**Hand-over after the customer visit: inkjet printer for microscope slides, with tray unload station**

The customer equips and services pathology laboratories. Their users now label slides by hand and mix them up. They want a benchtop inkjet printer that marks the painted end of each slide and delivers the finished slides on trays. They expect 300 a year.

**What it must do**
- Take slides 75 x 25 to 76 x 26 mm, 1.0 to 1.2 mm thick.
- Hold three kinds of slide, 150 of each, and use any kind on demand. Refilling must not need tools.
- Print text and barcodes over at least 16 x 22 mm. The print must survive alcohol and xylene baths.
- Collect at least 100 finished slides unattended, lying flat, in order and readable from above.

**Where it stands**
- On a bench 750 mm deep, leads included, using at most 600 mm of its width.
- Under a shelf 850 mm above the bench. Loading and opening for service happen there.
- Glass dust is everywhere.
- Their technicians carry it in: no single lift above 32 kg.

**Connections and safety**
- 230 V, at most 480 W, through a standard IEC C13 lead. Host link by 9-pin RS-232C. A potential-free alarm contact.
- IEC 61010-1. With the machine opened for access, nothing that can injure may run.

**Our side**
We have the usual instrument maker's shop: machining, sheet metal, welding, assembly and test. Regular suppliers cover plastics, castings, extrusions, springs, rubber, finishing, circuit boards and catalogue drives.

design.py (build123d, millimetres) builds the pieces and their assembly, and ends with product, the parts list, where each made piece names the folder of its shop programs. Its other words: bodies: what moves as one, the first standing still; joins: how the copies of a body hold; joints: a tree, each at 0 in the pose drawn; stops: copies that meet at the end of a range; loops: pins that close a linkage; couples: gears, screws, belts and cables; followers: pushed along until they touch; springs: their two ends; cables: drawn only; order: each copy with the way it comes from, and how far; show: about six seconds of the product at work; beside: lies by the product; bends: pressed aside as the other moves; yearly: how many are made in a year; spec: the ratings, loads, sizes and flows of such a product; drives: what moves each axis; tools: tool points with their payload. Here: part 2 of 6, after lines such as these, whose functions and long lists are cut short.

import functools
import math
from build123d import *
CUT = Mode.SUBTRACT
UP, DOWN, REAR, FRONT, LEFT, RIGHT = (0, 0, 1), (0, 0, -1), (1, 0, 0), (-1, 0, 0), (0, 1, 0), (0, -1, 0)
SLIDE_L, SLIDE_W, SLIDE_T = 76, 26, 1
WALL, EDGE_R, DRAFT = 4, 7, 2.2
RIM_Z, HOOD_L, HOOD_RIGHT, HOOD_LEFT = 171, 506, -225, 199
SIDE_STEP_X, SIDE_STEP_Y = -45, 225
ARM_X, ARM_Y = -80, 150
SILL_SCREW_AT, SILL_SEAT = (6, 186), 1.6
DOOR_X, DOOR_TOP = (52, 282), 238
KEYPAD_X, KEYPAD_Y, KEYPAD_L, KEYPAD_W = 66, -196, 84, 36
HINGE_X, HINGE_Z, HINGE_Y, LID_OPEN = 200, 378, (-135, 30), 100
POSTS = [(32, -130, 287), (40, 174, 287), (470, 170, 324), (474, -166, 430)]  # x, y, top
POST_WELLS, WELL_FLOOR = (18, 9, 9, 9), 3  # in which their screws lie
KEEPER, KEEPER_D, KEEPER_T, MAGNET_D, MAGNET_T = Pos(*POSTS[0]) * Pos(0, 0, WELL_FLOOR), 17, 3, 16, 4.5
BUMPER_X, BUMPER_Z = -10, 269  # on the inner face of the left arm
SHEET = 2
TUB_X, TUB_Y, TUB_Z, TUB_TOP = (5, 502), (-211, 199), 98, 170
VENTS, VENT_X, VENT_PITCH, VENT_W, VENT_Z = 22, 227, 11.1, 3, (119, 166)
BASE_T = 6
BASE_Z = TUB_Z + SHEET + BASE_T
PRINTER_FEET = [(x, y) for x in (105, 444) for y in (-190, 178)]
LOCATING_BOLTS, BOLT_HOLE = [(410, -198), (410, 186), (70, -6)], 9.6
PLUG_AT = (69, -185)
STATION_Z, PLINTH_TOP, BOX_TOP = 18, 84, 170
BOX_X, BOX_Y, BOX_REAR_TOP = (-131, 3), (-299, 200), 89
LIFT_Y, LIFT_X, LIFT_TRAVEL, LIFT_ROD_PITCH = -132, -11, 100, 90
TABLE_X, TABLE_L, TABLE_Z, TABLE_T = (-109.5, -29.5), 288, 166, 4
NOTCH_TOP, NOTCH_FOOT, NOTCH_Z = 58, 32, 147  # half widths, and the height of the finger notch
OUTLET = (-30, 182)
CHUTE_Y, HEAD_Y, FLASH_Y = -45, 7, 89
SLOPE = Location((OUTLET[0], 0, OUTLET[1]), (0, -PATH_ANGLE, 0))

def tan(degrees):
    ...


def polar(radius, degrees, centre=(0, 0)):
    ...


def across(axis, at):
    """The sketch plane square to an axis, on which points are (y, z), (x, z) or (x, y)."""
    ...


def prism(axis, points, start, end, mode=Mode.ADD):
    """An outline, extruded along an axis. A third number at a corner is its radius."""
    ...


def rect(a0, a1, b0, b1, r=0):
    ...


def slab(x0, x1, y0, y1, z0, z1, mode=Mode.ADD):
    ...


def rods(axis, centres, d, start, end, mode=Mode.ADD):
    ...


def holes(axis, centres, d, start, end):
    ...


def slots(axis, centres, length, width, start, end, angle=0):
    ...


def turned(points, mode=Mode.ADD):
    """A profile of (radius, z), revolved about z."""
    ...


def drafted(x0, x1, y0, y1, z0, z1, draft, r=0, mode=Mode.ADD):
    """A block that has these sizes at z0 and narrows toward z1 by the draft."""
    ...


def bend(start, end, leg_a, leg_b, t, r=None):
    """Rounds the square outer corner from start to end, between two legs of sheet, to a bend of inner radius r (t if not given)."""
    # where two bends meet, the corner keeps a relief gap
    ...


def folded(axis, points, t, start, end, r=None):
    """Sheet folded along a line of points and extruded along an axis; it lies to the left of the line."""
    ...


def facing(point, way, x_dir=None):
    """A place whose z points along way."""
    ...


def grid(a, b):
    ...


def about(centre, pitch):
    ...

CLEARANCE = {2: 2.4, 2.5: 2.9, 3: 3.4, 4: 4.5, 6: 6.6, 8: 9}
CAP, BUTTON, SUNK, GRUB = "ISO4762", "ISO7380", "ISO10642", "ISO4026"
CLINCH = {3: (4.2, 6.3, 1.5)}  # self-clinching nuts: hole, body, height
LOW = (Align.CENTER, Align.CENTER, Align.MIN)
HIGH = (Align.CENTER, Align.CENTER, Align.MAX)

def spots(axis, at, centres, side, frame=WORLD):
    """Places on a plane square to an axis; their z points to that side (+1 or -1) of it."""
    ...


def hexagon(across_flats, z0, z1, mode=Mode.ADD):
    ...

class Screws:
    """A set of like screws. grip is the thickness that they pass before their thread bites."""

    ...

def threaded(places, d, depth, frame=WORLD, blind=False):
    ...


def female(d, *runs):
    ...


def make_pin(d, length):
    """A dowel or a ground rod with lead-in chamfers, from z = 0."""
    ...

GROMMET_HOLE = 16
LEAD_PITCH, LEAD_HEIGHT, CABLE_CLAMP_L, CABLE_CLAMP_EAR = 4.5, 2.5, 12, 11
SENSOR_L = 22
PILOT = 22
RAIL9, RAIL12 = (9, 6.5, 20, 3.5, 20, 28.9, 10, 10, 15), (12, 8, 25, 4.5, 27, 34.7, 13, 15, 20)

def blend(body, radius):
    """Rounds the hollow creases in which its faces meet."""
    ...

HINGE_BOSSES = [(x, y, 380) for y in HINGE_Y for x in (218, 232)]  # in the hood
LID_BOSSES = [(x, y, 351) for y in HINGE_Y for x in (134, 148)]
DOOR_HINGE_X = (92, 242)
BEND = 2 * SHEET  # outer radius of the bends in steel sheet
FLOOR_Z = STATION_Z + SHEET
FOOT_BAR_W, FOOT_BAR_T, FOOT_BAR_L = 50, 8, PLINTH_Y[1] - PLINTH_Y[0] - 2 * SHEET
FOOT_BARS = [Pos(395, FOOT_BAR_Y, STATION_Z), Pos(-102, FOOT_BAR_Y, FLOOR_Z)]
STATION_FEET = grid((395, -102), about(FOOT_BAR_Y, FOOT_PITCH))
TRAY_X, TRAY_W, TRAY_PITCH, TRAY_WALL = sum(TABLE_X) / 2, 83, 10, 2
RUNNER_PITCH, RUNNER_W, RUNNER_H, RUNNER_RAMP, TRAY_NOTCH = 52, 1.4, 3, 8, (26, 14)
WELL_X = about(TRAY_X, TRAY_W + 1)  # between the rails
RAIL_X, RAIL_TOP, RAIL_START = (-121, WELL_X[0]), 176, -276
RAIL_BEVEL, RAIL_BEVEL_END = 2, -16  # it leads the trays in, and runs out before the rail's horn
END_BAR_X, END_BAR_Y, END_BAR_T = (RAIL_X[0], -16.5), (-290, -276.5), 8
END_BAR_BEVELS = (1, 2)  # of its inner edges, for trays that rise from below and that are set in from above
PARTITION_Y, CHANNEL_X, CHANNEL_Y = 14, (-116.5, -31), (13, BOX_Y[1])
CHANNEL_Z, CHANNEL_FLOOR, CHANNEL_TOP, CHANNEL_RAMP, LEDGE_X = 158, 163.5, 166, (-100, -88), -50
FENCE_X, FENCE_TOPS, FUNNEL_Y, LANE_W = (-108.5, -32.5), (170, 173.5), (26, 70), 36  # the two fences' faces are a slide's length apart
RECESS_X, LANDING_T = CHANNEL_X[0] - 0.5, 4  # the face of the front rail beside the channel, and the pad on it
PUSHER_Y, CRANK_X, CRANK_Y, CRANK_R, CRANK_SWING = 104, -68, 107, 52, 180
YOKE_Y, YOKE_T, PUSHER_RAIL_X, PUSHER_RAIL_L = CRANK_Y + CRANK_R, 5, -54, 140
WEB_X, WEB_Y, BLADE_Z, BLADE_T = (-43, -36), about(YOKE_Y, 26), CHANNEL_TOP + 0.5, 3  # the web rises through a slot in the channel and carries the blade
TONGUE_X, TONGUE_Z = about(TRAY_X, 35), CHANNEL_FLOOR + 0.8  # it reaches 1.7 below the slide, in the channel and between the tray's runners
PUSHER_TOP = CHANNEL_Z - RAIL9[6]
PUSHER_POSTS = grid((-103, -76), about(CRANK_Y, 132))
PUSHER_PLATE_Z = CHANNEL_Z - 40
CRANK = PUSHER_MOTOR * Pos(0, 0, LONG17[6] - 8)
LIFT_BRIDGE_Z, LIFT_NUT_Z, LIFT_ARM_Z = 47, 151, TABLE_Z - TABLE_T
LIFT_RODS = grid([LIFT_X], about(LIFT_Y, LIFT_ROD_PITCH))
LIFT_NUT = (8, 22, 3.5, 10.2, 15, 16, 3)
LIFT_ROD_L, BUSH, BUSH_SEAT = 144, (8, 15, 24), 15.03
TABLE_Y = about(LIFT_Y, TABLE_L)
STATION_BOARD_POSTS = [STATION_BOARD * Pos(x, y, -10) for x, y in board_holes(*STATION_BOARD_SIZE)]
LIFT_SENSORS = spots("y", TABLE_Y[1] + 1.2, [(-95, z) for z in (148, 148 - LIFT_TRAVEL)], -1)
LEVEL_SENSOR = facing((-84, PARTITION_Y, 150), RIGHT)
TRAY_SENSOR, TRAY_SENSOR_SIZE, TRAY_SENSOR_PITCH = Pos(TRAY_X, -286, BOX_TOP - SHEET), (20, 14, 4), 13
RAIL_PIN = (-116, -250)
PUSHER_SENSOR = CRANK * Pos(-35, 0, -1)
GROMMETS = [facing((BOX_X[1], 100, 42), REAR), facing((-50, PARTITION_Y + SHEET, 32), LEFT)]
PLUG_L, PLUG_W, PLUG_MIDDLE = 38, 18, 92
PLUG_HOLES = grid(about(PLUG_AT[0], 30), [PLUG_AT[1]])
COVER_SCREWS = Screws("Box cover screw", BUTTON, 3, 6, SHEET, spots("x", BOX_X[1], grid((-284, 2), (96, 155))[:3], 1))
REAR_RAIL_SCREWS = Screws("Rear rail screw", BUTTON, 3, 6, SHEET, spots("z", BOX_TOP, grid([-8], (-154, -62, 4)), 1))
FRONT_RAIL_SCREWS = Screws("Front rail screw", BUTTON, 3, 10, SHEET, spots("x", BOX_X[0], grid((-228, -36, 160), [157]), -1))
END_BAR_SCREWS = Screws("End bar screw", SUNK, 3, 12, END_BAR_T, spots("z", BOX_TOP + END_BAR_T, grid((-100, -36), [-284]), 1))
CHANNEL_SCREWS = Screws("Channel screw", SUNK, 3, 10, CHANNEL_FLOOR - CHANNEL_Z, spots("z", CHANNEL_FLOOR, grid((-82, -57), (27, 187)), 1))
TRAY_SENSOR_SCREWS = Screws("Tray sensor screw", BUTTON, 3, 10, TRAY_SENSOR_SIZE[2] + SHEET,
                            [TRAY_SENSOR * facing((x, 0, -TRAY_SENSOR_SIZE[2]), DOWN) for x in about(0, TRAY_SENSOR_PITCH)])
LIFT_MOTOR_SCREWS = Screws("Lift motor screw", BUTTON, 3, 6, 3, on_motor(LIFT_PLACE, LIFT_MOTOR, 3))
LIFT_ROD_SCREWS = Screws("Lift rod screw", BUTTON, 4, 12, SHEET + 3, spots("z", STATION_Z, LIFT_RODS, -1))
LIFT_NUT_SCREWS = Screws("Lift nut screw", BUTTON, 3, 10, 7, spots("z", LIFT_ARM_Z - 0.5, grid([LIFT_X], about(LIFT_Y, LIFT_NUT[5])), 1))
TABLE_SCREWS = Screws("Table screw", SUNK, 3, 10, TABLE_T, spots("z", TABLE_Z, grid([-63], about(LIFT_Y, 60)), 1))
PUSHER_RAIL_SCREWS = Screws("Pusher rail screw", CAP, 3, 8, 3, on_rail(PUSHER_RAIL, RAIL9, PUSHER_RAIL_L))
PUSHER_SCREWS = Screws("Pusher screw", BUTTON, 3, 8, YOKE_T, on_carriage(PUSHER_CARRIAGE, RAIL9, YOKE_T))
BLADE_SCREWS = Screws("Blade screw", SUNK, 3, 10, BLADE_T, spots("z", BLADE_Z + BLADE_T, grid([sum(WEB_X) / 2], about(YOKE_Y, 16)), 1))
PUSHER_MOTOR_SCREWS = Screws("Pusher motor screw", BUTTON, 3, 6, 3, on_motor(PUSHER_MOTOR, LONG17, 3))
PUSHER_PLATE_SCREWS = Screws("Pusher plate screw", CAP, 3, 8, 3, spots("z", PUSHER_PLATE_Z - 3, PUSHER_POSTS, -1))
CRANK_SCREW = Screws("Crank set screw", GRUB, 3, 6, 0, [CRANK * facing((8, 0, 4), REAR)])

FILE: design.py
def make_station_socket():
    with BuildPart() as socket:
        Box(PLUG_L, PLUG_W - 3, PLUG_MIDDLE - PLINTH_TOP, align=LOW)
        with GridLocations(8.5, 0, 5, 1):
            Box(4, PLUG_W, PLUG_MIDDLE - PLINTH_TOP, align=LOW)
        Box(19, 11, 8, align=HIGH)
        holes("z", grid(about(0, 30), [0]), 3, 0, 7)
    return socket.part


def notch(out=0.0):
    """The finger notch in the front of the box, as a line from its right rim to its left."""
    lean, top = (NOTCH_TOP - NOTCH_FOOT) / (RAIL_TOP - NOTCH_Z), RAIL_TOP + 1
    half_top, half_foot = NOTCH_TOP + lean + out * 1.34, NOTCH_FOOT + out * 0.45
    return [(LIFT_Y - half_top, top), (LIFT_Y - half_foot, NOTCH_Z - out), (LIFT_Y + half_foot, NOTCH_Z - out), (LIFT_Y + half_top, top)]


def make_box_shell():
    x0, x1 = BOX_X
    with BuildPart() as shell:
        folded("y", [(RAIL_X[0] - 0.3, BOX_TOP), (x0, BOX_TOP), (x0, STATION_Z), (x1, STATION_Z), (x1, BOX_REAR_TOP)], SHEET, *BOX_Y)
        (ya, _), foot_a, foot_b, (yb, _) = notch()
        rim = BOX_TOP - BEND - 1
        inset = (RAIL_TOP + 1 - rim) * (foot_a[0] - ya) / (RAIL_TOP + 1 - NOTCH_Z)
        prism("x", [(ya + inset, 180), (ya + inset, rim), foot_a, foot_b, (yb - inset, rim), (yb - inset, 180)], x0, RAIL_X[0], CUT)
        slab(-8, x1, LIFT_Y - 30, LIFT_Y + 30, STATION_Z, 56, CUT)  # for the lift motor
        holes("x", [tuple(GROMMETS[0].position)[1:]], GROMMET_HOLE, x1 - SHEET, x1)
        holes("z", STATION_FEET[2:], CLEARANCE[8], STATION_Z, FLOOR_Z)
        holes("z", [tuple(p.position)[:2] for p in TRAY_SENSOR_SCREWS.places], 9, STATION_Z, FLOOR_Z)  # for the driver
        FRONT_RAIL_SCREWS.clear()
        LIFT_ROD_SCREWS.clear()
        holes("z", [tuple(p.position)[:2] for p in STATION_BOARD_POSTS], CLINCH[3][0], STATION_Z, FLOOR_Z)
    return shell.part


def make_notch_liner():
    (ya, top), foot_a, foot_b, (yb, _) = notch()
    share = (top - BOX_TOP + BEND + 1.5) / (top - NOTCH_Z)
    rim_a, rim_b = [(y + (foot[0] - y) * share, top + (foot[1] - top) * share) for y, foot in ((ya, foot_a), (yb, foot_b))]
    with BuildPart() as liner:
        folded("x", [rim_b, foot_b, foot_a, rim_a], SHEET, BOX_X[0] + SHEET, RAIL_X[0] - 0.3)
    return liner.part


INSIDE_X = (BOX_X[0] + SHEET, BOX_X[1] - SHEET)


def box_wall(y, way, top, flange, rear_flange=0):
    """A cross wall of the box from y toward way, with a top flange over the range flange of x and perhaps one at the rear."""
    (x0, x1), (a, b), relief = INSIDE_X, flange, top - BEND - 1
    high = BOX_TOP - SHEET if top == BOX_TOP else top - 12
    if rear_flange:
        rear = [(x1, FLOOR_Z, 2.5), (x1, 83), (x1 - BEND - 1, 83), (x1 - BEND - 1, 85), (x1 - BEND, 85), (x1 - BEND, 163), (x1 - BEND - 1, 163), (x1 - BEND - 1, max(high, 164.5))]
        shoulder = [(b + SHEET, max(high, 164.5)), (b + SHEET, relief)]
    else:
        rear, shoulder = [(x1, FLOOR_Z, 2.5), (x1, BOX_REAR_TOP), (b, BOX_REAR_TOP)], []
    front = [(a, relief), (a - SHEET, relief), (a - SHEET, high), (x0, high, 2.5)] if top == BOX_TOP else [(a, high), (x0, high)]
    prism("y", [(x0, FLOOR_Z, 2.5), *rear, *shoulder, *([(b, relief)] if rear_flange else []), (b, top), (a, top), *front], y, y + way * SHEET)
    slab(a, b, y, y + way * 21.5, top - SHEET, top)
    bend((a, y, top), (b, y, top), (0, way, 0), DOWN, SHEET)
    if rear_flange:
        outer = y if rear_flange == way else y + way * SHEET
        slab(x1 - BEND, x1, y, y + way * SHEET, 85, 163)
        slab(x1 - SHEET, x1, outer, outer + rear_flange * 22, 85, 163)
        bend((x1, outer, 85), (x1, outer, 163), (0, rear_flange, 0), FRONT, SHEET)


def make_right_end():
    with BuildPart() as end:
        box_wall(BOX_Y[0], 1, BOX_TOP, (RAIL_X[0] + 0.3, -16), 1)
        COVER_SCREWS.clinch(SHEET)
        END_BAR_SCREWS.clinch(SHEET)
        TRAY_SENSOR_SCREWS.clear()
    return end.part


def make_partition():
    with BuildPart() as wall:
        box_wall(PARTITION_Y, 1, CHANNEL_Z, (-100, -36), -1)
        slab(-36, -4, PARTITION_Y, PARTITION_Y + SHEET, 150, 170, CUT)
        slab(-4, 0, PARTITION_Y, PARTITION_Y + SHEET, 163, 170, CUT)
        slab(BOX_X[0], FOOT_BARS[1].position.X + FOOT_BAR_W / 2 + 0.5, PARTITION_Y, PARTITION_Y + SHEET, FLOOR_Z, FLOOR_Z + FOOT_BAR_T + 0.5, CUT)
        holes("y", [tuple(GROMMETS[1].position)[::2]], GROMMET_HOLE, PARTITION_Y, PARTITION_Y + SHEET)
        COVER_SCREWS.clinch(SHEET)
        CHANNEL_SCREWS.clinch(SHEET)
        holes("y", [tuple(p.position)[::2] for p in (*LIFT_SENSORS, LEVEL_SENSOR)], 5, PARTITION_Y, PARTITION_Y + SHEET)  # M5 x 0.5
    return wall.part


def make_left_end():
    with BuildPart() as end:
        box_wall(BOX_Y[1], -1, CHANNEL_Z, (-100, -36))
        CHANNEL_SCREWS.clinch(SHEET)
    return end.part


def make_box_cover():
    with BuildPart() as cover:
        folded("y", [(BOX_X[1], BOX_REAR_TOP + 0.3), (BOX_X[1], BOX_TOP), (-15.5, BOX_TOP)], SHEET, BOX_Y[0], PARTITION_Y + SHEET)
        COVER_SCREWS.clear()
        REAR_RAIL_SCREWS.clear()
    return cover.part


def make_front_rail():
    low, deep = 150, notch(10)
    (ya, _), foot_a, foot_b, (yb, _) = notch()
    with BuildPart() as rail:
        prism("x", [(RAIL_START, low), (LIFT_Y - 56, low, 8), (*deep[1], 4), (*deep[2], 4), (LIFT_Y + 56, low, 8), (BOX_Y[1] - 3, low), (BOX_Y[1] - 3, RAIL_TOP),
                    (8, RAIL_TOP, 4.5), (6, 185), (0, 185), (-10, RAIL_TOP, 6), (yb - 0.9, RAIL_TOP, 3), (*foot_b, 6), (*foot_a, 6), (ya + 0.9, RAIL_TOP, 3),
                    (RAIL_START, RAIL_TOP)], *RAIL_X)
        rods("x", [(p.position.Y, p.position.Z) for p in FRONT_RAIL_SCREWS.places], 12, INSIDE_X[0], RAIL_X[0])
        slab(RECESS_X, RAIL_X[1], CHANNEL_Y[0] - 0.5, BOX_Y[1], 130, 190, CUT)  # beside the channel
        face, reach = RAIL_X[1], RAIL_BEVEL + 0.5
        prism("y", [(face - reach, RAIL_TOP + 0.5), (face, RAIL_TOP - RAIL_BEVEL), (face, RAIL_TOP + 0.5)], RAIL_START, RAIL_BEVEL_END, CUT)
        with Locations(facing((face, RAIL_BEVEL_END, RAIL_TOP + 0.5), FRONT)):
            Cone(reach, 0, reach, align=(Align.CENTER, Align.CENTER, Align.MIN), mode=CUT)
        FRONT_RAIL_SCREWS.tap()
        holes("z", [RAIL_PIN], 4, RAIL_TOP - 8, RAIL_TOP)
    return rail.part


def make_end_bar():
    (y0, y1), (low, high), top = END_BAR_Y, END_BAR_BEVELS, BOX_TOP + END_BAR_T
    with BuildPart() as bar:
        prism("x", [(y0, BOX_TOP), (y1 - low, BOX_TOP), (y1, BOX_TOP + low), (y1, top - high), (y1 - high, top), (y0, top)], *END_BAR_X)
        END_BAR_SCREWS.clear()
        TRAY_SENSOR_SCREWS.tap()
    return bar.part


def make_rear_rail():
    with BuildPart() as rail:
        slab(WELL_X[1], -3.5, RAIL_START + 2, PARTITION_Y - 2, 163.5, BOX_TOP - SHEET)
        slab(WELL_X[1], -16, RAIL_START + 2, PARTITION_Y - 2, 163.5, 173)
        holes("z", LIFT_RODS, 8.1, 163.5, BOX_TOP - SHEET)
        prism("z", rect(LIFT_X - 6, LIFT_X + 6, LIFT_Y - 13, LIFT_Y + 13, 3.5), 163.5, 173, CUT)  # the lift's nut rises into it
        REAR_RAIL_SCREWS.tap(through=4.5)
    return rail.part


def make_lift_bridge():
    top = LIFT_BRIDGE_Z + 3
    with BuildPart() as bridge:
        folded("x", [(LIFT_Y - 58, FLOOR_Z), (LIFT_Y - 24, FLOOR_Z), (LIFT_Y - 24, LIFT_BRIDGE_Z), (LIFT_Y + 24, LIFT_BRIDGE_Z), (LIFT_Y + 24, FLOOR_Z), (LIFT_Y + 58, FLOOR_Z)], 3, -33, -2)
        slab(-2, LIFT_X + 21, LIFT_Y - 21, LIFT_Y + 21, LIFT_BRIDGE_Z, top)
        holes("z", [(LIFT_X, LIFT_Y)], PILOT + 0.4, LIFT_BRIDGE_Z, top)
        LIFT_MOTOR_SCREWS.clear()
        LIFT_ROD_SCREWS.clear()
    return bridge.part


def make_lift_rod():
    with BuildPart() as rod:
        add(make_pin(7.99, LIFT_ROD_L))
        holes("z", [(0, 0)], 4, 0, 10)
    return rod.part


def make_lift_carriage():
    web = LIFT_NUT_Z + LIFT_NUT[2]
    with BuildPart() as carriage:
        prism("z", [(-1.5, LIFT_Y - 55, 9), (-1.5, LIFT_Y + 55, 9), (-20.5, LIFT_Y + 55, 9), (-20.5, LIFT_Y + 36, 5), (-69, LIFT_Y + 36, 5), (-69, LIFT_Y - 36, 5),
                    (-20.5, LIFT_Y - 36, 5), (-20.5, LIFT_Y - 55, 9)], web, LIFT_ARM_Z)
        for x, y in LIFT_RODS:
            prism("z", rect(x - 9.5, x + 9.5, y - 10, y + 10, 9), LIFT_ARM_Z - BUSH[2], web)
        holes("z", LIFT_RODS, BUSH_SEAT, LIFT_ARM_Z - BUSH[2], LIFT_ARM_Z)
        holes("z", [(LIFT_X, LIFT_Y)], 10.4, web, LIFT_ARM_Z)
        LIFT_NUT_SCREWS.clear(counterbore=1)
        TABLE_SCREWS.tap(through=LIFT_ARM_Z - web)
    return carriage.part


def make_lift_table():
    (x0, x1), (y0, y1), under_side = TABLE_X, TABLE_Y, TABLE_Z - TABLE_T
    front, rear, reach = TONGUE_X[0] - 1.5, TONGUE_X[1] + 1.5, PUSHER_Y - 2 * CRANK_R - 2  # a relief in its left end clears the blade's tongue when there is no tray
    with BuildPart() as table:
        prism("z", [(x0, y0, 2), (x1, y0, 2), (x1, y1, 2), (rear, y1, 2), (rear, reach, 2), (front, reach, 2), (front, y1 - 8), (x0, y1 - 8),
                    (x0, LIFT_Y + 68), (-71, LIFT_Y + 68, 2), (-71, LIFT_Y - 70, 2), (x0, LIFT_Y - 70)], under_side, TABLE_Z)
        folded("x", [(y1, 142), (y1, TABLE_Z), (y1 - 9, TABLE_Z)], TABLE_T, x0, front)  # the end switches see this flange
        TABLE_SCREWS.clear()
    return table.part


def make_channel():
    (x0, x1), (y0, y1), (front, rear), (ramp_top, ramp_foot), mouth = CHANNEL_X, CHANNEL_Y, FENCE_X, CHANNEL_RAMP, RECESS_X + LANDING_T - 1
    with BuildPart() as channel:
        prism("y", [(x0, CHANNEL_Z), (x1, CHANNEL_Z), (x1, CHANNEL_FLOOR), (WEB_X[0] - 0.5, CHANNEL_FLOOR), (WEB_X[0] - 0.5, CHANNEL_TOP), (LEDGE_X, CHANNEL_TOP),
                    (LEDGE_X, CHANNEL_FLOOR), (ramp_foot, CHANNEL_FLOOR), (ramp_top, CHANNEL_TOP), (x0, CHANNEL_TOP)], y0, y1)
        # the front fence leads the slide from the pad into line with the tray, and its end stands against the tray's
        prism("z", [(x0, y0), (front, y0), (front, FUNNEL_Y[0]), (mouth, FUNNEL_Y[1], 1), (x0, FUNNEL_Y[1])], CHANNEL_TOP, FENCE_TOPS[0])
        slab(rear, x1, *about(FLASH_Y, LANE_W), CHANNEL_FLOOR, FENCE_TOPS[1])
        slots("z", [(sum(WEB_X) / 2, CRANK_Y)], PUSHER_RAIL_L + 2, WEB_X[1] - WEB_X[0] + 1, CHANNEL_Z, CHANNEL_TOP, 90)
        CHANNEL_SCREWS.clear()
        PUSHER_RAIL_SCREWS.tap(through=CHANNEL_FLOOR - CHANNEL_Z)
        holes("z", PUSHER_POSTS, 3, CHANNEL_Z, CHANNEL_TOP)  # M3
    return channel.part


def make_landing_pad():
    with BuildPart() as pad:
        prism("x", rect(*about(FLASH_Y, LANE_W), CHANNEL_TOP, RAIL_TOP - 1, 1), RECESS_X, RECESS_X + LANDING_T)
    return pad.part


def make_pusher():
    (y0, y1), arm, low = WEB_Y, about(YOKE_Y, 15), PUSHER_TOP - YOKE_T
    tip, root = CRANK_X - CRANK_R - 7, CRANK_X - 10
    with BuildPart() as pusher:
        prism("z", [(tip, arm[0], 5), (root + 5, arm[0], 6), (root + 13, y0, 4), (WEB_X[1], y0, 1), (WEB_X[1], y1, 1), (root + 13, y1, 4), (root + 5, arm[1], 6), (tip, arm[1], 5)],
              low, PUSHER_TOP)
        prism("z", rect(*WEB_X, y0, y1, 1), PUSHER_TOP, BLADE_Z)
        BLADE_SCREWS.tap()
        slots("z", [(CRANK_X - CRANK_R / 2, YOKE_Y)], CRANK_R + 7, 5.1, low, PUSHER_TOP)
        PUSHER_SCREWS.clear()
    return pusher.part


def make_blade():
    """Only its tongue enters the tray; the arm passes over the rear ledge."""
    (x0, x1), rear, root = TONGUE_X, WEB_X[1] + 1, PUSHER_Y + 16
    with BuildPart() as blade:
        prism("z", [(x0, PUSHER_Y, 1), (x1, PUSHER_Y, 1), (x1, root), (rear, root + rear - x1, 6), (rear, WEB_Y[1], 2), (x1 + 4, WEB_Y[1], 6), (x0, root, 6)], TONGUE_Z, BLADE_Z + BLADE_T)
        slab(x1, rear, PUSHER_Y, WEB_Y[1], TONGUE_Z, BLADE_Z, CUT)
        BLADE_SCREWS.clear()
    return blade.part


def make_tray_sensor():
    with BuildPart() as body:
        Box(*TRAY_SENSOR_SIZE, align=HIGH)
        slots("z", grid(about(0, TRAY_SENSOR_PITCH), [0]), 5.2, 3.2, -TRAY_SENSOR_SIZE[2], 0, 90)
    return body.part


def make_pusher_plate():
    (y0, y1), x0, x1, low = about(CRANK_Y, 140), PUSHER_POSTS[0][0] - 5, CRANK_X + 22, PUSHER_PLATE_Z - 3
    with BuildPart() as plate:
        prism("z", rect(x0, x1, y0, y1, 3), low, PUSHER_PLATE_Z)
        slots("z", [((LIFT_SENSORS[0].position.X + LEVEL_SENSOR.position.X) / 2, y0)], 34, 16, low, PUSHER_PLATE_Z, 90)  # for the leads of the lift's two upper sensors
        holes("z", [(CRANK_X, CRANK_Y)], PILOT + 0.3, low, PUSHER_PLATE_Z)
        PUSHER_MOTOR_SCREWS.clear()
        PUSHER_PLATE_SCREWS.clear()
        threaded([PUSHER_SENSOR], 5, SENSOR_L)
    return plate.part


def make_crank():
    with BuildPart() as crank:
        prism("z", [(-CRANK_R - 6, -6, 5), (8, -7, 2), (8, 7, 2), (-CRANK_R - 6, 6, 5)], 0, 8)
        holes("z", [(0, 0), (-CRANK_R, 0)], 5, 0, 8)
        CRANK_SCREW.tap(CRANK, through=8)
    return crank.part


def tray_envelope():
    """For eleven slides side by side, on two runners that rise from the floor at its mouth."""
    inner, end, top = SLIDE_L / 2 + 1.3, TABLE_L / 2, TRAY_WALL + RUNNER_H
    with BuildPart() as runners:
        for x in about(0, RUNNER_PITCH):
            drafted(*about(x, RUNNER_W), 1 - end, end, TRAY_WALL, top, 1)
        prism("x", [(end - 0.5, TRAY_WALL), (end + 1, TRAY_WALL), (end + 1, top), (end - RUNNER_RAMP, top)], -inner, inner, CUT)
    with BuildPart() as block:
        drafted(*about(0, TRAY_W), -end, end, 0, TRAY_PITCH, 1)
        drafted(-inner, inner, TRAY_WALL - end, TABLE_L, TRAY_WALL, TRAY_PITCH + 1, -1, mode=CUT)
        with BuildSketch(Plane.XY.offset(TRAY_WALL)) as mouth:  # slides come in over the open end
            Polygon((-inner + 0.5, end - 20), (inner - 0.5, end - 20), (inner + 1.1, end + 2), (-inner - 1.1, end + 2), align=None)
        extrude(mouth.sketch, TRAY_PITCH, taper=-1, mode=CUT)
        blend(block, TRAY_WALL / 4)
        add(runners.part)
        drafted(*about(0, TRAY_NOTCH[0]), -end - 5, TRAY_NOTCH[1] - end, 0, TRAY_PITCH + 1, -1, 3, CUT)  # for the sensor
        for x, y in grid(about(0, TRAY_W - 2.2), about(0, 220)):
            drafted(x - 0.6, x + 0.6, y - 8, y + 8, TRAY_PITCH - 0.5, TRAY_PITCH + 1.2, 2)  # keys for the tray above
    return block.part


def tray_room():
    with BuildPart() as room:
        for x, y in grid(about(0, TRAY_W - 1), about(0, 220)):
            drafted(x - 1.4, x + 1.4, y - 8.3, y + 8.3, -1, 1.4, 2)
    return room.part


def make_tray():
    with BuildPart() as tray:
        add(tray_envelope())
        add(tray_room(), mode=CUT)
    return tray.part


# ---------------------------------------------------------------- tub, base plate, supplies and ink
FLASH_X, FLASH_WALLS, FLASH_T = OUTLET[0], (27, 150), 3  # front of the outlet plate; outer faces of the chamber's walls
PANEL_X, PANEL_T, PANEL_TOP = 499.5, 1.5, 268
INLET_AT, FUSES_AT, SERIAL_AT, JACK_AT, DIL_AT = (6, 190), [(-75, 205), (-55, 205)], (-125, 150), (-155, 182), (-155, 212)
SUPPLY, SUPPLY_SIZE = Pos(282, 30, BASE_Z), (199, 110, 50)
FLASH_SUPPLY, FLASH_SUPPLY_SIZE = Pos(56, 0, BASE_Z), (110, 150, 55)
PUMP, FILTER = Pos(140, -178, BASE_Z), Pos(96, -110, BASE_Z)
GUIDE_X, GUIDE_Y, GUIDE_Z, GUIDE_T = (53, 120), (-58, 175), 174, 1.5  # the channel of the debris tray
GUIDE_CLAMP = facing((GUIDE_X[0], 20, 198), FRONT, RIGHT)  # it holds the flash sensor's lead in front of the debris tray, far from the carrier's way
BAY_X, BAY_Y = (190, 265), (40, 175)
TRAY_Z = GUIDE_Z + GUIDE_T
DEBRIS_X, DEBRIS_Y, DEBRIS_H, DEBRIS_T = (55.2, 117.8), (-54, 198), 15, 0.8
BULKHEAD_X, BULKHEAD_TOP = (DOOR_X[0] - 6, DOOR_X[1] + 8), DOOR_TOP + 4  # behind the door only debris tray and cartridge are in reach
CARTRIDGE = Pos(sum(BAY_X) / 2, BAY_Y[1], TRAY_Z)
DOCK = Pos(sum(BAY_X) / 2, 56, TRAY_Z)
DOOR = Location((0, SIDE_STEP_Y, RIM_Z), (DRAFT, 0, 0))
DOOR_AXIS = (SIDE_STEP_Y + 1, RIM_Z - 3)
DOOR_HINGES = [Pos(x, *DOOR_AXIS) for x in DOOR_HINGE_X]
UNDERSIDE = SHEET + BASE_T  # screws from below pass the tub and the base plate
EARTH_STUD, PANEL_STUD = Pos(476, 14, TUB_Z), facing((PANEL_X, 12, 128), FRONT, DOWN)  # each bites into bare metal
TERMINAL_T, NUT4 = 0.8, (4, 7, 3.2)
SCREWLOCKS = spots("x", PANEL_X + 1, grid([SERIAL_AT[0]], about(SERIAL_AT[1], 25)), 1)
DOWEL, DOWEL_L, DOWEL_HOLE = 5, 12, 5.1


def case_holes(size):
    return grid((20, size[0] - 20), (15, size[1] - 15))


def from_below(place, size):
    return [place * facing((x, y, -UNDERSIDE), DOWN) for x, y in case_holes(size)]


def on_base(centres, grip):
    return spots("z", BASE_Z + grip, centres, 1)


POST_FOOT_SCREWS = Screws("Post foot screw", BUTTON, 4, 16, UNDERSIDE, spots("z", TUB_Z, [p[:2] for p in POSTS], -1))
HOOD_SCREWS = Screws("Hood screw", CAP, 4, 12, WELL_FLOOR, [Pos(x, y, top + WELL_FLOOR) for x, y, top in POSTS[1:]])
KEEPER_SCREW = Screws("Keeper screw", SUNK, 4, 16, KEEPER_T + WELL_FLOOR, [KEEPER * Pos(0, 0, KEEPER_T)])  # it holds the hood's fourth corner too
SUPPLY_SCREWS = Screws("Supply screw", BUTTON, 4, 12, UNDERSIDE, from_below(SUPPLY, SUPPLY_SIZE) + from_below(FLASH_SUPPLY, FLASH_SUPPLY_SIZE))
PLUG_SCREWS = Screws("Station plug screw", BUTTON, 3, 12, UNDERSIDE, on_base(PLUG_HOLES, 0))
PANEL_SCREWS = Screws("Rear panel screw", BUTTON, 4, 6, PANEL_T, on_base(grid([490], (-190, -105, 45, 150)), PANEL_T))
INLET_SCREWS = Screws("Inlet screw", BUTTON, 3, 6, 2.5, spots("x", PANEL_X + 2.5, grid(about(INLET_AT[0], 40), [INLET_AT[1]]), 1))
SILL_SCREW = Screws("Sill screw", BUTTON, 3, 8, TUB_X[0] - SILL_SEAT, spots("x", SILL_SEAT, [SILL_SCREW_AT], -1))
PUMP_SCREWS = Screws("Pump screw", CAP, 3, 8, 3, [PUMP * Pos(x, 0, 3) for x in (-27, 27)] + [FILTER * Pos(0, y, 3) for y in (-15, 15)])
GUIDE_SCREWS = Screws("Guide screw", BUTTON, 4, 6, GUIDE_T, on_base(grid((80, 106), (GUIDE_Y[0] - 11, GUIDE_Y[1] + 11)) + grid((214, 240), (BAY_Y[0] - 11, BAY_Y[1] + 11)), GUIDE_T))
DOCK_SCREWS = Screws("Ink dock screw", CAP, 3, 25, 22, [DOCK * Pos(x, 0, 22) for x in (-18, 18)])
LOCK_AT = (BAY_X[1] + 9.5, TRAY_Z + 12)
LOCK_SCREW = Screws("Cartridge lock screw", CAP, 3, 8, 4, spots("y", BAY_Y[1] + 4, [LOCK_AT], 1))
HANDLE_SCREW = Screws("Tray handle screw", BUTTON, 3, 6, DEBRIS_T, spots("y", DEBRIS_Y[1] - DEBRIS_T, [(sum(DEBRIS_X) / 2, TRAY_Z + 9)], -1))
DOOR_HINGE_SCREWS = Screws("Door hinge screw", BUTTON, 3, 6, 2, spots("y", TUB_Y[1] + 2, [(x + dx, 156) for x in DOOR_HINGE_X for dx in (-8, 8)], 1))
DOOR_SCREWS = Screws("Door screw", BUTTON, 3, 8, WALL, spots("y", 0, [(x + dx, 9) for x in DOOR_HINGE_X for dx in (-8, 8)], 1, DOOR))
KNOB_SCREW = Screws("Door knob screw", BUTTON, 3, 10, WALL, spots("y", -WALL, [(sum(DOOR_X) / 2, 56)], -1, DOOR))
HINGE_SCREWS = Screws("Hinge screw", CAP, 4, 10, 3, [facing((x, y, z - 3), DOWN) for x, y, z in HINGE_BOSSES])
LID_SCREWS = Screws("Lid screw", CAP, 4, 10, 3, [facing((x, y, z - 3), DOWN) for x, y, z in LID_BOSSES])
BASE_SCREWS = [PANEL_SCREWS, PUMP_SCREWS, GUIDE_SCREWS]  # all that are tapped into the base plate
DOWELS = []  # two for each unit that hands the slide on


def dowel_seats(pair, angle):
    """A hole for the first dowel in a folded foot, and a slot at that angle for the second."""
    holes("z", pair[:1], DOWEL_HOLE, BASE_Z, BASE_Z + 3)
    slots("z", pair[1:], DOWEL_HOLE + 2, DOWEL_HOLE, BASE_Z, BASE_Z + 3, angle)


def floor_holes():
    """Holes that pass both the tub's floor and the base plate."""
    holes("z", LOCATING_BOLTS, BOLT_HOLE, TUB_Z, BASE_Z)
    slab(PLUG_AT[0] - 10, PLUG_AT[0] + 10, PLUG_AT[1] - 6, PLUG_AT[1] + 6, TUB_Z, BASE_Z, CUT)
    for screws in (POST_FOOT_SCREWS, SUPPLY_SCREWS, PLUG_SCREWS, STAND_SCREWS):
        screws.clear()

def make_tub():
    (x0, x1), (y0, y1), wall_foot, corner = TUB_X, TUB_Y, TUB_Z + BEND + 1, FLASH_WALLS[0] - 2.5
    with BuildPart() as tub:
        slab(x0 + BEND, x1, y0, y1, TUB_Z, TUB_Z + SHEET)
        # right wall, with the vents
        prism("y", [(x0 + BEND, TUB_Z), (x1, TUB_Z), (x1, TUB_TOP), (x0, TUB_TOP), (x0, wall_foot), (x0 + BEND, wall_foot)], y0, y0 + SHEET)
        bend((x0 + BEND, y0, TUB_Z), (x1, y0, TUB_Z), LEFT, UP, SHEET)
        slots("y", [(VENT_X + k * VENT_PITCH, sum(VENT_Z) / 2) for k in range(VENTS)], VENT_Z[1] - VENT_Z[0], VENT_W, y0, y0 + SHEET, 90)
        # left wall, which runs on round the nose
        prism("y", [(x0 + BEND, TUB_Z), (x1, TUB_Z), (x1, TUB_TOP), (FLASH_X, TUB_TOP), (FLASH_X, wall_foot), (x0 + BEND, wall_foot)], y1 - SHEET, y1)
        prism("y", rect(*BULKHEAD_X, TUB_TOP - 10, BULKHEAD_TOP, 5), y1 - SHEET, y1)
        for window in (rect(*GUIDE_X, GUIDE_Z, TRAY_Z + DEBRIS_H + 2, 1), rect(BAY_X[0] - 2, LOCK_AT[0] + 9, GUIDE_Z, TRAY_Z + 43, 2)):
            prism("y", window, y1 - SHEET, y1, CUT)
        bend((x0 + BEND, y1, TUB_Z), (x1, y1, TUB_Z), RIGHT, UP, SHEET)
        slab(FLASH_X, FLASH_X + SHEET, FLASH_WALLS[1] + 0.5, y1, wall_foot, TUB_TOP)
        bend((FLASH_X, y1, wall_foot), (FLASH_X, y1, TUB_TOP), REAR, RIGHT, SHEET)
        # front wall, which turns forward beside the flash unit
        span = (y0 + BEND + 1, corner - BEND - 3)
        slab(x0, x0 + BEND, *span, TUB_Z, TUB_Z + SHEET)
        prism("x", [(span[0], TUB_Z), (span[1], TUB_Z), (span[1], wall_foot), (corner, wall_foot), (corner, TUB_TOP), (y0 + SHEET + 0.8, TUB_TOP),
                    (y0 + SHEET + 0.8, wall_foot), (span[0], wall_foot)], x0, x0 + SHEET)
        bend((x0, span[0], TUB_Z), (x0, span[1], TUB_Z), REAR, UP, SHEET)
        prism("x", rect(*about(SILL_SCREW_AT[0], 14), TUB_TOP - 5, SILL_SCREW_AT[1] + 6, 3), x0, x0 + SHEET)
        slab(FLASH_X + 2, x0 + SHEET, corner - SHEET, corner, wall_foot, TUB_TOP)
        bend((x0 + SHEET, corner, wall_foot), (x0 + SHEET, corner, TUB_TOP), FRONT, RIGHT, SHEET)
        floor_holes()
        holes("z", PRINTER_FEET, CLEARANCE[6], TUB_Z, BASE_Z)
        holes("z", [tuple(EARTH_STUD.position)[:2]], 4, TUB_Z, BASE_Z)
        DOOR_HINGE_SCREWS.clinch(SHEET)
        SILL_SCREW.clinch(SHEET)
    return tub.part


def make_base_plate():
    x0, x1, y0, y1 = TUB_X[0] + BEND + 0.5, PANEL_X, TUB_Y[0] + BEND + 0.5, TUB_Y[1] - BEND - 0.5
    with BuildPart() as plate:
        prism("z", [(x0, y0, 3), (x1, y0, 3), (x1, y1, 3), (FLASH_X + 6.3, y1, 3), (FLASH_X + 6.3, FLASH_WALLS[0] - 1.5, 3), (x0, FLASH_WALLS[0] - 1.5)], BASE_Z - BASE_T, BASE_Z)
        floor_holes()
        holes("z", PRINTER_FEET, 6, TUB_Z, BASE_Z)  # M6
        holes("z", [tuple(EARTH_STUD.position)[:2]], CLEARANCE[4], TUB_Z, BASE_Z)
        holes("z", DOWELS, DOWEL, TUB_Z, BASE_Z)
        for screws in BASE_SCREWS:
            screws.tap(through=BASE_T)
    return plate.part


def make_printer_foot():
    high = TUB_Z - PLINTH_TOP
    with BuildPart() as foot:
        turned([(0, 0), (12.5, 0), (13.5, 1), (13.5, high - 4), (11, high), (3, high), (3, high + 8), (0, high + 8)])
    return foot.part


def make_station_plug():
    with BuildPart() as plug:
        Box(PLUG_L, PLUG_W - 3, TUB_Z - PLUG_MIDDLE, align=HIGH)
        with GridLocations(8.5, 0, 5, 1):
            Box(4, PLUG_W, TUB_Z - PLUG_MIDDLE, align=HIGH)
        Box(19, 11, 12, align=LOW)
        holes("z", grid(about(0, 30), [0]), 3, -5, 0)
    return plug.part


def make_rear_panel():
    y0, y1, inner = TUB_Y[0] + BEND + 1, TUB_Y[1] - BEND - 1, PANEL_X - PANEL_T
    with BuildPart() as panel:
        folded("y", [(483, BASE_Z), (PANEL_X, BASE_Z), (PANEL_X, PANEL_TOP)], PANEL_T, y0, y1)
        slab(inner, PANEL_X, 187, y1, TUB_TOP, PANEL_TOP, CUT)
        prism("x", rect(INLET_AT[0] - 14, INLET_AT[0] + 14, INLET_AT[1] - 24, INLET_AT[1] + 24), inner, PANEL_X, CUT)  # IEC 60320 C14 with switch
        prism("x", rect(*about(SERIAL_AT[0], 11.4), *about(SERIAL_AT[1], 20.5)), inner, PANEL_X, CUT)  # D-sub 9, IEC 60807-3 shell size 1
        slots("x", [SERIAL_AT], 25 + 3.2, 3.2, inner, PANEL_X, 90)
        prism("x", rect(DIL_AT[0] - 5, DIL_AT[0] + 5, DIL_AT[1] - 8, DIL_AT[1] + 8), inner, PANEL_X, CUT)
        holes("x", FUSES_AT, 12.7, inner, PANEL_X)
        holes("x", [JACK_AT], 8.1, inner, PANEL_X)
        holes("x", grid(range(55, 150, 7), range(122, 170, 7)) + grid(range(-86, -45, 7), range(122, 190, 7)), 4.4, inner, PANEL_X)
        PANEL_SCREWS.clear()
        INLET_SCREWS.clinch(PANEL_T)
        holes("x", [tuple(PANEL_STUD.position)[1:]], 4, inner, PANEL_X)
    return panel.part


def on_panel(at):
    return facing((PANEL_X, *at), REAR)


def make_inlet():
    with BuildPart() as inlet:
        prism("z", [(-16, -26, 2), (16, -26, 2), (16, -8), (24, -4, 2), (24, 4, 2), (16, 8), (16, 26, 2), (-16, 26, 2), (-16, 8), (-24, 4, 2), (-24, -4, 2), (-16, -8)], 0, 2.5)
        Box(27.4, 47.4, 28, align=HIGH)
        prism("z", [(-12, -20), (12, -20), (12, -9), (7, -4), (-7, -4), (-12, -9)], -14, 2.5, CUT)
        for x, y in ((-7, -14), (7, -14), (0, -9)):
            slab(x - 1, x + 1, y - 2, y + 2, -14, -1)
        prism("y", [(-9, 2.5), (9, 2.5), (9, 6.5), (0, 4), (-9, 3.5)], 5, 19)
        holes("z", grid(about(0, 40), [0]), 3.4, 0, 2.5)
    return inlet.part


def make_panel_mount(head, high, barrel, length):
    """A round part that snaps into the rear panel."""
    behind = -PANEL_T - 0.05
    with BuildPart() as part:
        turned([(0, high), (head / 2 - 1, high), (head / 2, high - 1), (head / 2, 0), (barrel / 2, 0), (barrel / 2, behind), (barrel / 2 + 0.45, behind),
                (barrel / 2 - 0.3, behind - 4), (barrel / 2 - 0.3, -length), (0, -length)])
        holes("z", [(0, 0)], 3.6, high - 1.5, high)
    return part.part


def make_dil_switch():
    with BuildPart() as switch:
        Box(13, 19, 1.2, align=LOW)
        Box(9.8, 15.8, 10, align=HIGH)
        prism("y", [(-5.4, -PANEL_T - 0.05), (-4.9, -5), (4.9, -5), (5.4, -PANEL_T - 0.05)], -4, 4)
        with Locations((1.5, 0, 1.2)), GridLocations(0, 2.54, 1, 6):
            Box(2, 1.4, 1.2, align=LOW)
    return switch.part


def make_serial_socket():
    """D-sub 9, with the plug of the lead in it."""
    with BuildPart() as socket:
        Box(12.5, 31, 1, align=LOW)
        Box(10.7, 19.3, 10, align=HIGH)
        prism("x", [(-9, 1), (9, 1), (9, 16), (4, 25), (-4, 25), (-9, 16)], -6, 6)
        holes("z", grid([0], about(0, 25)), 3.2, 0, 1)
    return socket.part


def make_screwlock():
    """It holds the D-sub in the panel, and takes the 4-40 UNC thumbscrew of the lead."""
    with BuildPart() as lock:
        hexagon(4.75, 0, 5)
        rods("z", [(0, 0)], 3, -6, 0)
        holes("z", [(0, 0)], 2.8, 1, 5)
    return lock.part


def make_supply(size):
    """An enclosed supply: a vented case with its terminals on a ledge at the right."""
    length, width, high = size
    with BuildPart() as case:
        slab(0, length, 0, width, 0, high)
        slab(8, length - 8, 0, 9, 22, high, CUT)
        slots("z", [(x, width / 2 + 4) for x in range(20, length - 15, 10)], width - 40, 3, high - 1, high, 90)
        holes("z", case_holes(size), 4, 0, 6)
    return case.part


def supply(name, size, grams):
    return {"bought": name, "material": "aluminium", "finish": "aluminium", "grams": grams, "threads": female(4, *[((x, y, 0), (x, y, 6)) for x, y in case_holes(size)])}


def make_ring_terminal():
    with BuildPart() as terminal:
        rods("z", [(0, 0)], 8, 0, TERMINAL_T)
        slab(-9, 0, -1.4, 1.4, 0, TERMINAL_T)
        rods("x", [(0, 2.2)], 4.3, -17, -7)
        holes("z", [(0, 0)], 4.3, 0, TERMINAL_T)
    return terminal.part


def make_pump():
    with BuildPart() as pump:
        prism("z", rect(-32, 32, -14, 14, 3), 0, 3)
        slab(-20, 20, -14, 14, 3, 10)
        rods("y", [(0, 28)], 42, -14, 2)
        rods("y", [(0, 28)], 28, 2, 34)
        rods("z", [(-12, -6), (12, -6)], 4, 40, 56)
        holes("z", grid((-27, 27), [0]), 3.4, 0, 3)
    return pump.part


def make_ink_filter():
    with BuildPart() as body:
        prism("z", rect(-6, 6, -20, 20, 3), 0, 3)
        turned([(0, 3), (10, 3), (10, 30), (7, 34), (0, 34)])
        rods("z", [(-4, 0), (4, 0)], 3.5, 33, 44)
        holes("z", grid([0], (-15, 15)), 3.4, 0, 3)
    return body.part


def standing_channel(across_x, along_y, legs_x, side):
    """A channel along y with sides that high, standing on a leg at each end."""
    (x0, x1), (y0, y1), t = across_x, along_y, GUIDE_T
    folded("y", [(x0, GUIDE_Z + side), (x0, GUIDE_Z), (x1, GUIDE_Z), (x1, GUIDE_Z + side)], t, y0 + 2 * t + 1, y1 - 2 * t - 1)
    folded("x", [(y0 - 18, BASE_Z), (y0 + t, BASE_Z), (y0 + t, GUIDE_Z), (y1 - t, GUIDE_Z), (y1 - t, BASE_Z), (y1 + 18, BASE_Z)], t, *legs_x)
    GUIDE_SCREWS.clear()


def make_tray_guide():
    x, y, z = GUIDE_CLAMP.position
    with BuildPart() as guide:
        standing_channel(GUIDE_X, GUIDE_Y, (70, 115), 14)
        prism("x", rect(y - CABLE_CLAMP_EAR - 6, y + 8, GUIDE_Z + 8, z + 7, 3), x, x + GUIDE_T)  # tab for the cable clamp
        CABLE_CLAMP_SCREWS.clinch(GUIDE_T)
    return guide.part


def make_cartridge_bay():
    x, y, t = BAY_X[1], BAY_Y[1], GUIDE_T
    with BuildPart() as bay:
        standing_channel(BAY_X, BAY_Y, (204, 250), 22)
        folded("z", [(x - t, y - 6), (x - t, y), (x + 14, y)][::-1], t, GUIDE_Z + 5, GUIDE_Z + 22)  # tab for the lock
        DOCK_SCREWS.clinch(t)
        LOCK_SCREW.clinch(t)
    return bay.part


def make_debris_tray():
    (x0, x1), (y0, y1), t, top = DEBRIS_X, DEBRIS_Y, DEBRIS_T, TRAY_Z + DEBRIS_H
    with BuildPart() as tray:
        folded("y", [(x0, top), (x0, TRAY_Z), (x1, TRAY_Z), (x1, top)], t, y0 + 2 * t + 0.5, y1 - 2 * t - 0.5)
        folded("x", [(y0, top), (y0, TRAY_Z), (y1, TRAY_Z), (y1, top)], t, x0 + 2 * t + 0.5, x1 - 2 * t - 0.5)
        HANDLE_SCREW.clear()
    return tray.part


def make_knob():
    with BuildPart() as knob:
        turned([(0, 0), (4, 0), (3.5, 5), (6, 8), (6, 11), (5, 12), (0, 12)])
        holes("z", [(0, 0)], 3, 0, 8)
    return knob.part


def make_cartridge():
    """280 ml of ink with the waste bag; the septum is at its right end, the lock's ear at its left."""
    ear = LOCK_AT[0] - CARTRIDGE.position.X
    with BuildPart() as cartridge:
        prism("y", rect(-35, 35, 0, 40, 3), -109, 0)
        prism("y", rect(-35, ear + 5, 0.2, 40, 3), 0, 4)
        rods("y", [(0, 20)], 26, 4, 26)
        holes("y", [(0, 12)], 2, -109, -97)
        holes("y", [(ear, 12)], 3.4, 0, 4)
    return cartridge.part


def make_ink_dock():
    with BuildPart() as dock:
        slab(-24, 24, -8, 10, 0, 22)
        rods("y", [(0, 12)], 2, 10, 20)
        rods("y", [(-8, 12), (8, 12)], 3.5, -16, -8)
        holes("z", grid((-18, 18), [0]), 3.4, 0, 22)
    return dock.part


def make_door():
    high = DOOR_TOP - RIM_Z - 0.8
    with BuildPart() as door:
        prism("y", [(DOOR_X[0] + 1, 0.5, 1), (DOOR_X[1] - 1, 0.5, 1), (DOOR_X[1] - 2.2, high, 1), (DOOR_X[0] + 2.2, high, 1)], -WALL, 0)
        DOOR_SCREWS.clear(DOOR)
        KNOB_SCREW.clear(DOOR)
    return door.part


DOOR_OPEN = 120


def make_door_hinge():
    """The cranked leaf on the tub, about the hinge's axis; the door's leaf stops on it when shut and when open."""
    wall, screw_z = TUB_Y[1] - DOOR_AXIS[0], 156 - DOOR_AXIS[1]
    with BuildPart() as leaf:
        slab(-13, 13, wall, wall + 2, screw_z - 5, 0)
        slab(-13, 13, wall, -3, -2, 0)
        for x in (-13, 8):
            slab(x, x + 5, -10, 0, -2, 0)
            rods("x", [(0, 0)], 5, x, x + 5)
        rods("x", [(0, 0)], 2.4, -8, 8)
        holes("y", grid((-8, 8), [screw_z]), 3.4, wall, wall + 2)
    return leaf.part


def door_leaf_place():
    return Pos(0, -DOOR_AXIS[0], -DOOR_AXIS[1]) * DOOR


def make_door_leaf():
    with BuildPart() as plate:
        slab(-13, 13, -WALL - 4, -WALL, 1, 14)
        slab(-7.8, 7.8, -WALL - 3, -WALL, -2, 1)
        slab(-7.8, 7.8, -WALL, 0, -2, 0)
        holes("y", grid((-8, 8), [9]), 3, -WALL - 4, -WALL)
    with BuildPart() as leaf:
        add(plate.part.moved(door_leaf_place()))
        rods("x", [(0, 0)], 5, -7.8, 7.8)
        slab(-7.8, 7.8, -7.8, -5, 0, 2)
        with Locations(Rot(DOOR_OPEN, 0, 0)):
            slab(-7.8, 7.8, -5.5, 0, -4, -2)
        holes("x", [(0, 0)], 2.4, -8, 8)
    return leaf.part


ARM_LEAN, ARM_HALF = 14, 2.5


def make_lid_hinge():
    """The fixed half of a concealed torque hinge, about its axis; the open arm lies against its stop."""
    top = HINGE_BOSSES[0][2] - HINGE_Z
    stop_at = polar(ARM_HALF + 1.5, 180 + ARM_LEAN - LID_OPEN, polar(16, 270 + ARM_LEAN - LID_OPEN))
    with BuildPart() as bracket:
        slab(10, 39, -7, 7, top - 3, top)
        prism("y", [(-4.5, -4.5, 4), (13, -4.5, 2), (13, top), (4, 4.5, 2), (-4.5, 4.5, 4)], 1.6, 7)
        prism("y", [(0, -3), (0, 4), (stop_at[0], stop_at[1] + 1), (stop_at[0], stop_at[1] - 1)], 1.6, 7)
        rods("y", [stop_at], 3, -1.5, 7)
        rods("y", [(0, 0)], 4, -3, 2)
        rods("y", [(0, 0)], 8, -4, -1.6)
        holes("z", [(x - HINGE_X, 0) for x, _, _ in HINGE_BOSSES[:2]], 4.5, top - 3, top)
    return bracket.part


def make_lid_hinge_arm():
    """The gooseneck, which swings out through the slot in the spine's front."""
    top = LID_BOSSES[0][2] - HINGE_Z
    with BuildPart() as arm:
        with BuildSketch(across("y", -1.5)):
            with BuildLine():
                CenterArc((0, 0), 36, 215, 75)
                CenterArc((0, 0), 29, 215, 75)
                Line(polar(36, 215), polar(29, 215))
                Line(polar(36, 290), polar(29, 290))
            make_face()
            Polygon(polar(36, 290), polar(3.5, ARM_LEAN), polar(ARM_HALF, 180 + ARM_LEAN), polar(33, 270 + ARM_LEAN, polar(ARM_HALF, 180 + ARM_LEAN)), align=None)
            Polygon(polar(30, 215), polar(36, 215), (-43, top), (-43, top - 3), polar(34, 240), align=None)
            Circle(4.4)
            Circle(2.02, mode=CUT)
        extrude(amount=3, dir=LEFT)
        slab(-73, -41, -7, 7, top - 3, top)
        holes("z", [(x - HINGE_X, 0) for x, _, _ in LID_BOSSES[:2]], 4.5, top - 3, top)
    return arm.part


BUMPER = Location((BUMPER_X, ARM_Y + (BUMPER_Z - RIM_Z) * tan(DRAFT), BUMPER_Z), (90 - DRAFT, 0, 0))


def make_bumper():
    with BuildPart() as bumper:
        turned([(0, 0), (4, 0), (4, 0.6), (2.4, 1.8), (0, 2)])
    return bumper.part


def make_keypad():
    with BuildPart() as keypad:
        prism("z", rect(-KEYPAD_L / 2, KEYPAD_L / 2, -KEYPAD_W / 2, KEYPAD_W / 2, 4.5), 0, 1)
        for x, y in grid((-30, -10), [8]) + grid((-30, -10, 10, 30), [-8]):
            prism("z", rect(x - 8, x + 8, y - 6, y + 6, 2), 1, 1.5)
        rods("z", [(4, 12), (11, 12)], 2.5, 1, 1.4)
    return keypad.part


def make_display():
    with BuildPart() as display:
        prism("z", rect(20, 36, 2, 14, 1.5), 1, 1.4)
    return display.part


# ---------------------------------------------------------------- feeder, in the frame SLOPE
MAGAZINE_S, STROKE = (320, 420, 520), 36
STATIONS = [SLOPE * Pos(s, 0, 0) for s in MAGAZINE_S]
DECK_S, DECK_Y, DECK_N, DECK_WIDE = (187, 566), (-150, -22), (-9, 3), 252
CHUTE_W, CHUTE_FLOOR, CHUTE_RODS, CHUTE_ROD_S = 28, -1, about(CHUTE_Y, 16), (208, 558)
ROD_D, ROD_L, SLIDER_ROD_L, STACK_N, GATE = 3, 40, 30, 9.7, 1.4  # the gate is set with a feeler gauge before the holder's screws are tightened
STACK_RODS, SLIDER_RODS, GATE_W = about(0, 62), about(0, 53), 84  # the slider pushes near both ends of the slide, and the gate is wider than the magazine
HOLDER_Y, HOLDER_T, POST_AT = -64.5, 4, (481.5, 481)
RECEPTACLE_Y, RECEPTACLE_W, RECEPTACLE_IN, RECEPTACLE_H, RECEPTACLE_BACK = (-99, HOLDER_Y), 88, 72.6, 36, 5.5
SLIDER_EDGE = RECEPTACLE_Y[0] + RECEPTACLE_BACK - 1  # at rest the tips of the slider's rods lie 1 mm inside the receptacle's back, behind any slide
FEED_RAIL_L, FEED_RAIL_N, SLIDER_Y = 70, -5, -131
FORK_S, FORK_W, FORK_N, FORK_LEAD = (-17, -12), 4.06, -7, 1
FEED_RAIL = facing((0, -112, FEED_RAIL_N), UP, LEFT)
FEED_CARRIAGE = facing((0, SLIDER_Y, FEED_RAIL_N), UP, LEFT)
SLIDER_N = FEED_RAIL_N + RAIL9[6]
SHAFT_Y, SHAFT_N, SHAFT_S, SHAFT_D, SHAFT_GROUND = SLIDER_Y + STROKE / 2, -50, (231, 533), 8, 7.98
SHAFT_FLAT, FLAT_END, FLAG_HUB = 3.5, 256, 8  # pulley and flag are set on this flat; the discs are pinned
LEVER_R, LEVER_S, LEVER_T, TAIL_R = 50, -23.5, 6, 25
LEVER_SWING = math.degrees(math.asin(STROKE / 2 / LEVER_R))
ON_SHAFT = Location(Plane((0, SHAFT_Y, SHAFT_N), x_dir=LEFT, z_dir=REAR))  # z along the shaft, y up from the deck
LEVER = ON_SHAFT * Location((0, 0, LEVER_S), (0, 0, LEVER_SWING))
DISC_R, DISC_TOOTH, DISC_T, JOURNAL = 12, 1.3, 7, 16
LEAF_T, LEAF_PRELOAD = 0.4, 0.2
LEAF = Pos(0.1, DISC_R - LEAF_PRELOAD, -6.5)
DISC_PIN, DISC_PIN_L = Rot(0, 0, 225) * facing((0, 0, -0.2 - DISC_T / 2), REAR), 20
LEVERS = [station * LEVER for station in STATIONS]
DISCS = [place * Rot(0, 0, 120 * k) for k, place in enumerate(LEVERS)]
WALLS_S, WALL_T, BEARING, BEARING_SEAT = (258, 520), 8, (8, 16, 5), 15.99  # 16 M7
SMALL_TEETH, BIG_TEETH, FEED_CENTRES, TAKE_UP = 20, 60, 58.6, 4  # belt of 100 teeth; the slots that tension a belt
FEED_MOTOR = SLOPE * Location(Plane((WALLS_S[0] + WALL_T, SHAFT_Y, SHAFT_N - FEED_CENTRES), x_dir=UP, z_dir=FRONT))
SMALL_PULLEY = FEED_MOTOR * Pos(0, 0, WALL_T + 1.5)
BIG_PULLEY = SMALL_PULLEY * Pos(FEED_CENTRES, 0, 0)
SPRING_ROD, SPRING_ROD_D = (-36, SHAFT_N - 24), 6
SPRING_S, SPRING_D, SPRING_WIRE = LEVER_S + LEVER_T + 8, 8, 0.8
PANEL_THICK = 3
SHUTTER_S, SHUTTER_N, SHUTTER_OPEN, SHUTTER_T, SHUTTER_PIN = 212, 20, 60, 3, 4
# The shut blade lies against a rubber buffer on a pin on its downhill side, which takes the slide's blow off the gearing; the motor homes it there, and opens it uphill
SHUTTER_BUFFER = (SHUTTER_PIN - 0.2, 7, 10)  # bore, diameter, length
SHUTTER_STOP = (SHUTTER_S - (SHUTTER_T + SHUTTER_BUFFER[1]) / 2, 6.5)
SHUTTER_MOTOR = SLOPE * Location(Plane((SHUTTER_S, DECK_Y[1] + PANEL_THICK, SHUTTER_N), x_dir=REAR, z_dir=RIGHT))
SHUTTER = SLOPE * Pos(SHUTTER_S, 0, SHUTTER_N)
ROLLERS, ROLLER = [(192.5, -3.3), (200.5, -3.3)], (3.05, 7, 21)
CHUTE_SENSOR = SLOPE * Pos(224, CHUTE_Y, CHUTE_FLOOR - 0.3)
COVER_S, COVER_N, CHUTE_WALL_Y = (242, 560), DECK_N[1] + 12, (-31.2, -23.2)
COVER_HOLES = grid((270, 540), [sum(CHUTE_WALL_Y) / 2])
BARRIER = SLOPE * Location(Plane((SHAFT_S[0] + 0.5, DECK_Y[0], SHAFT_N), x_dir=REAR, z_dir=LEFT))
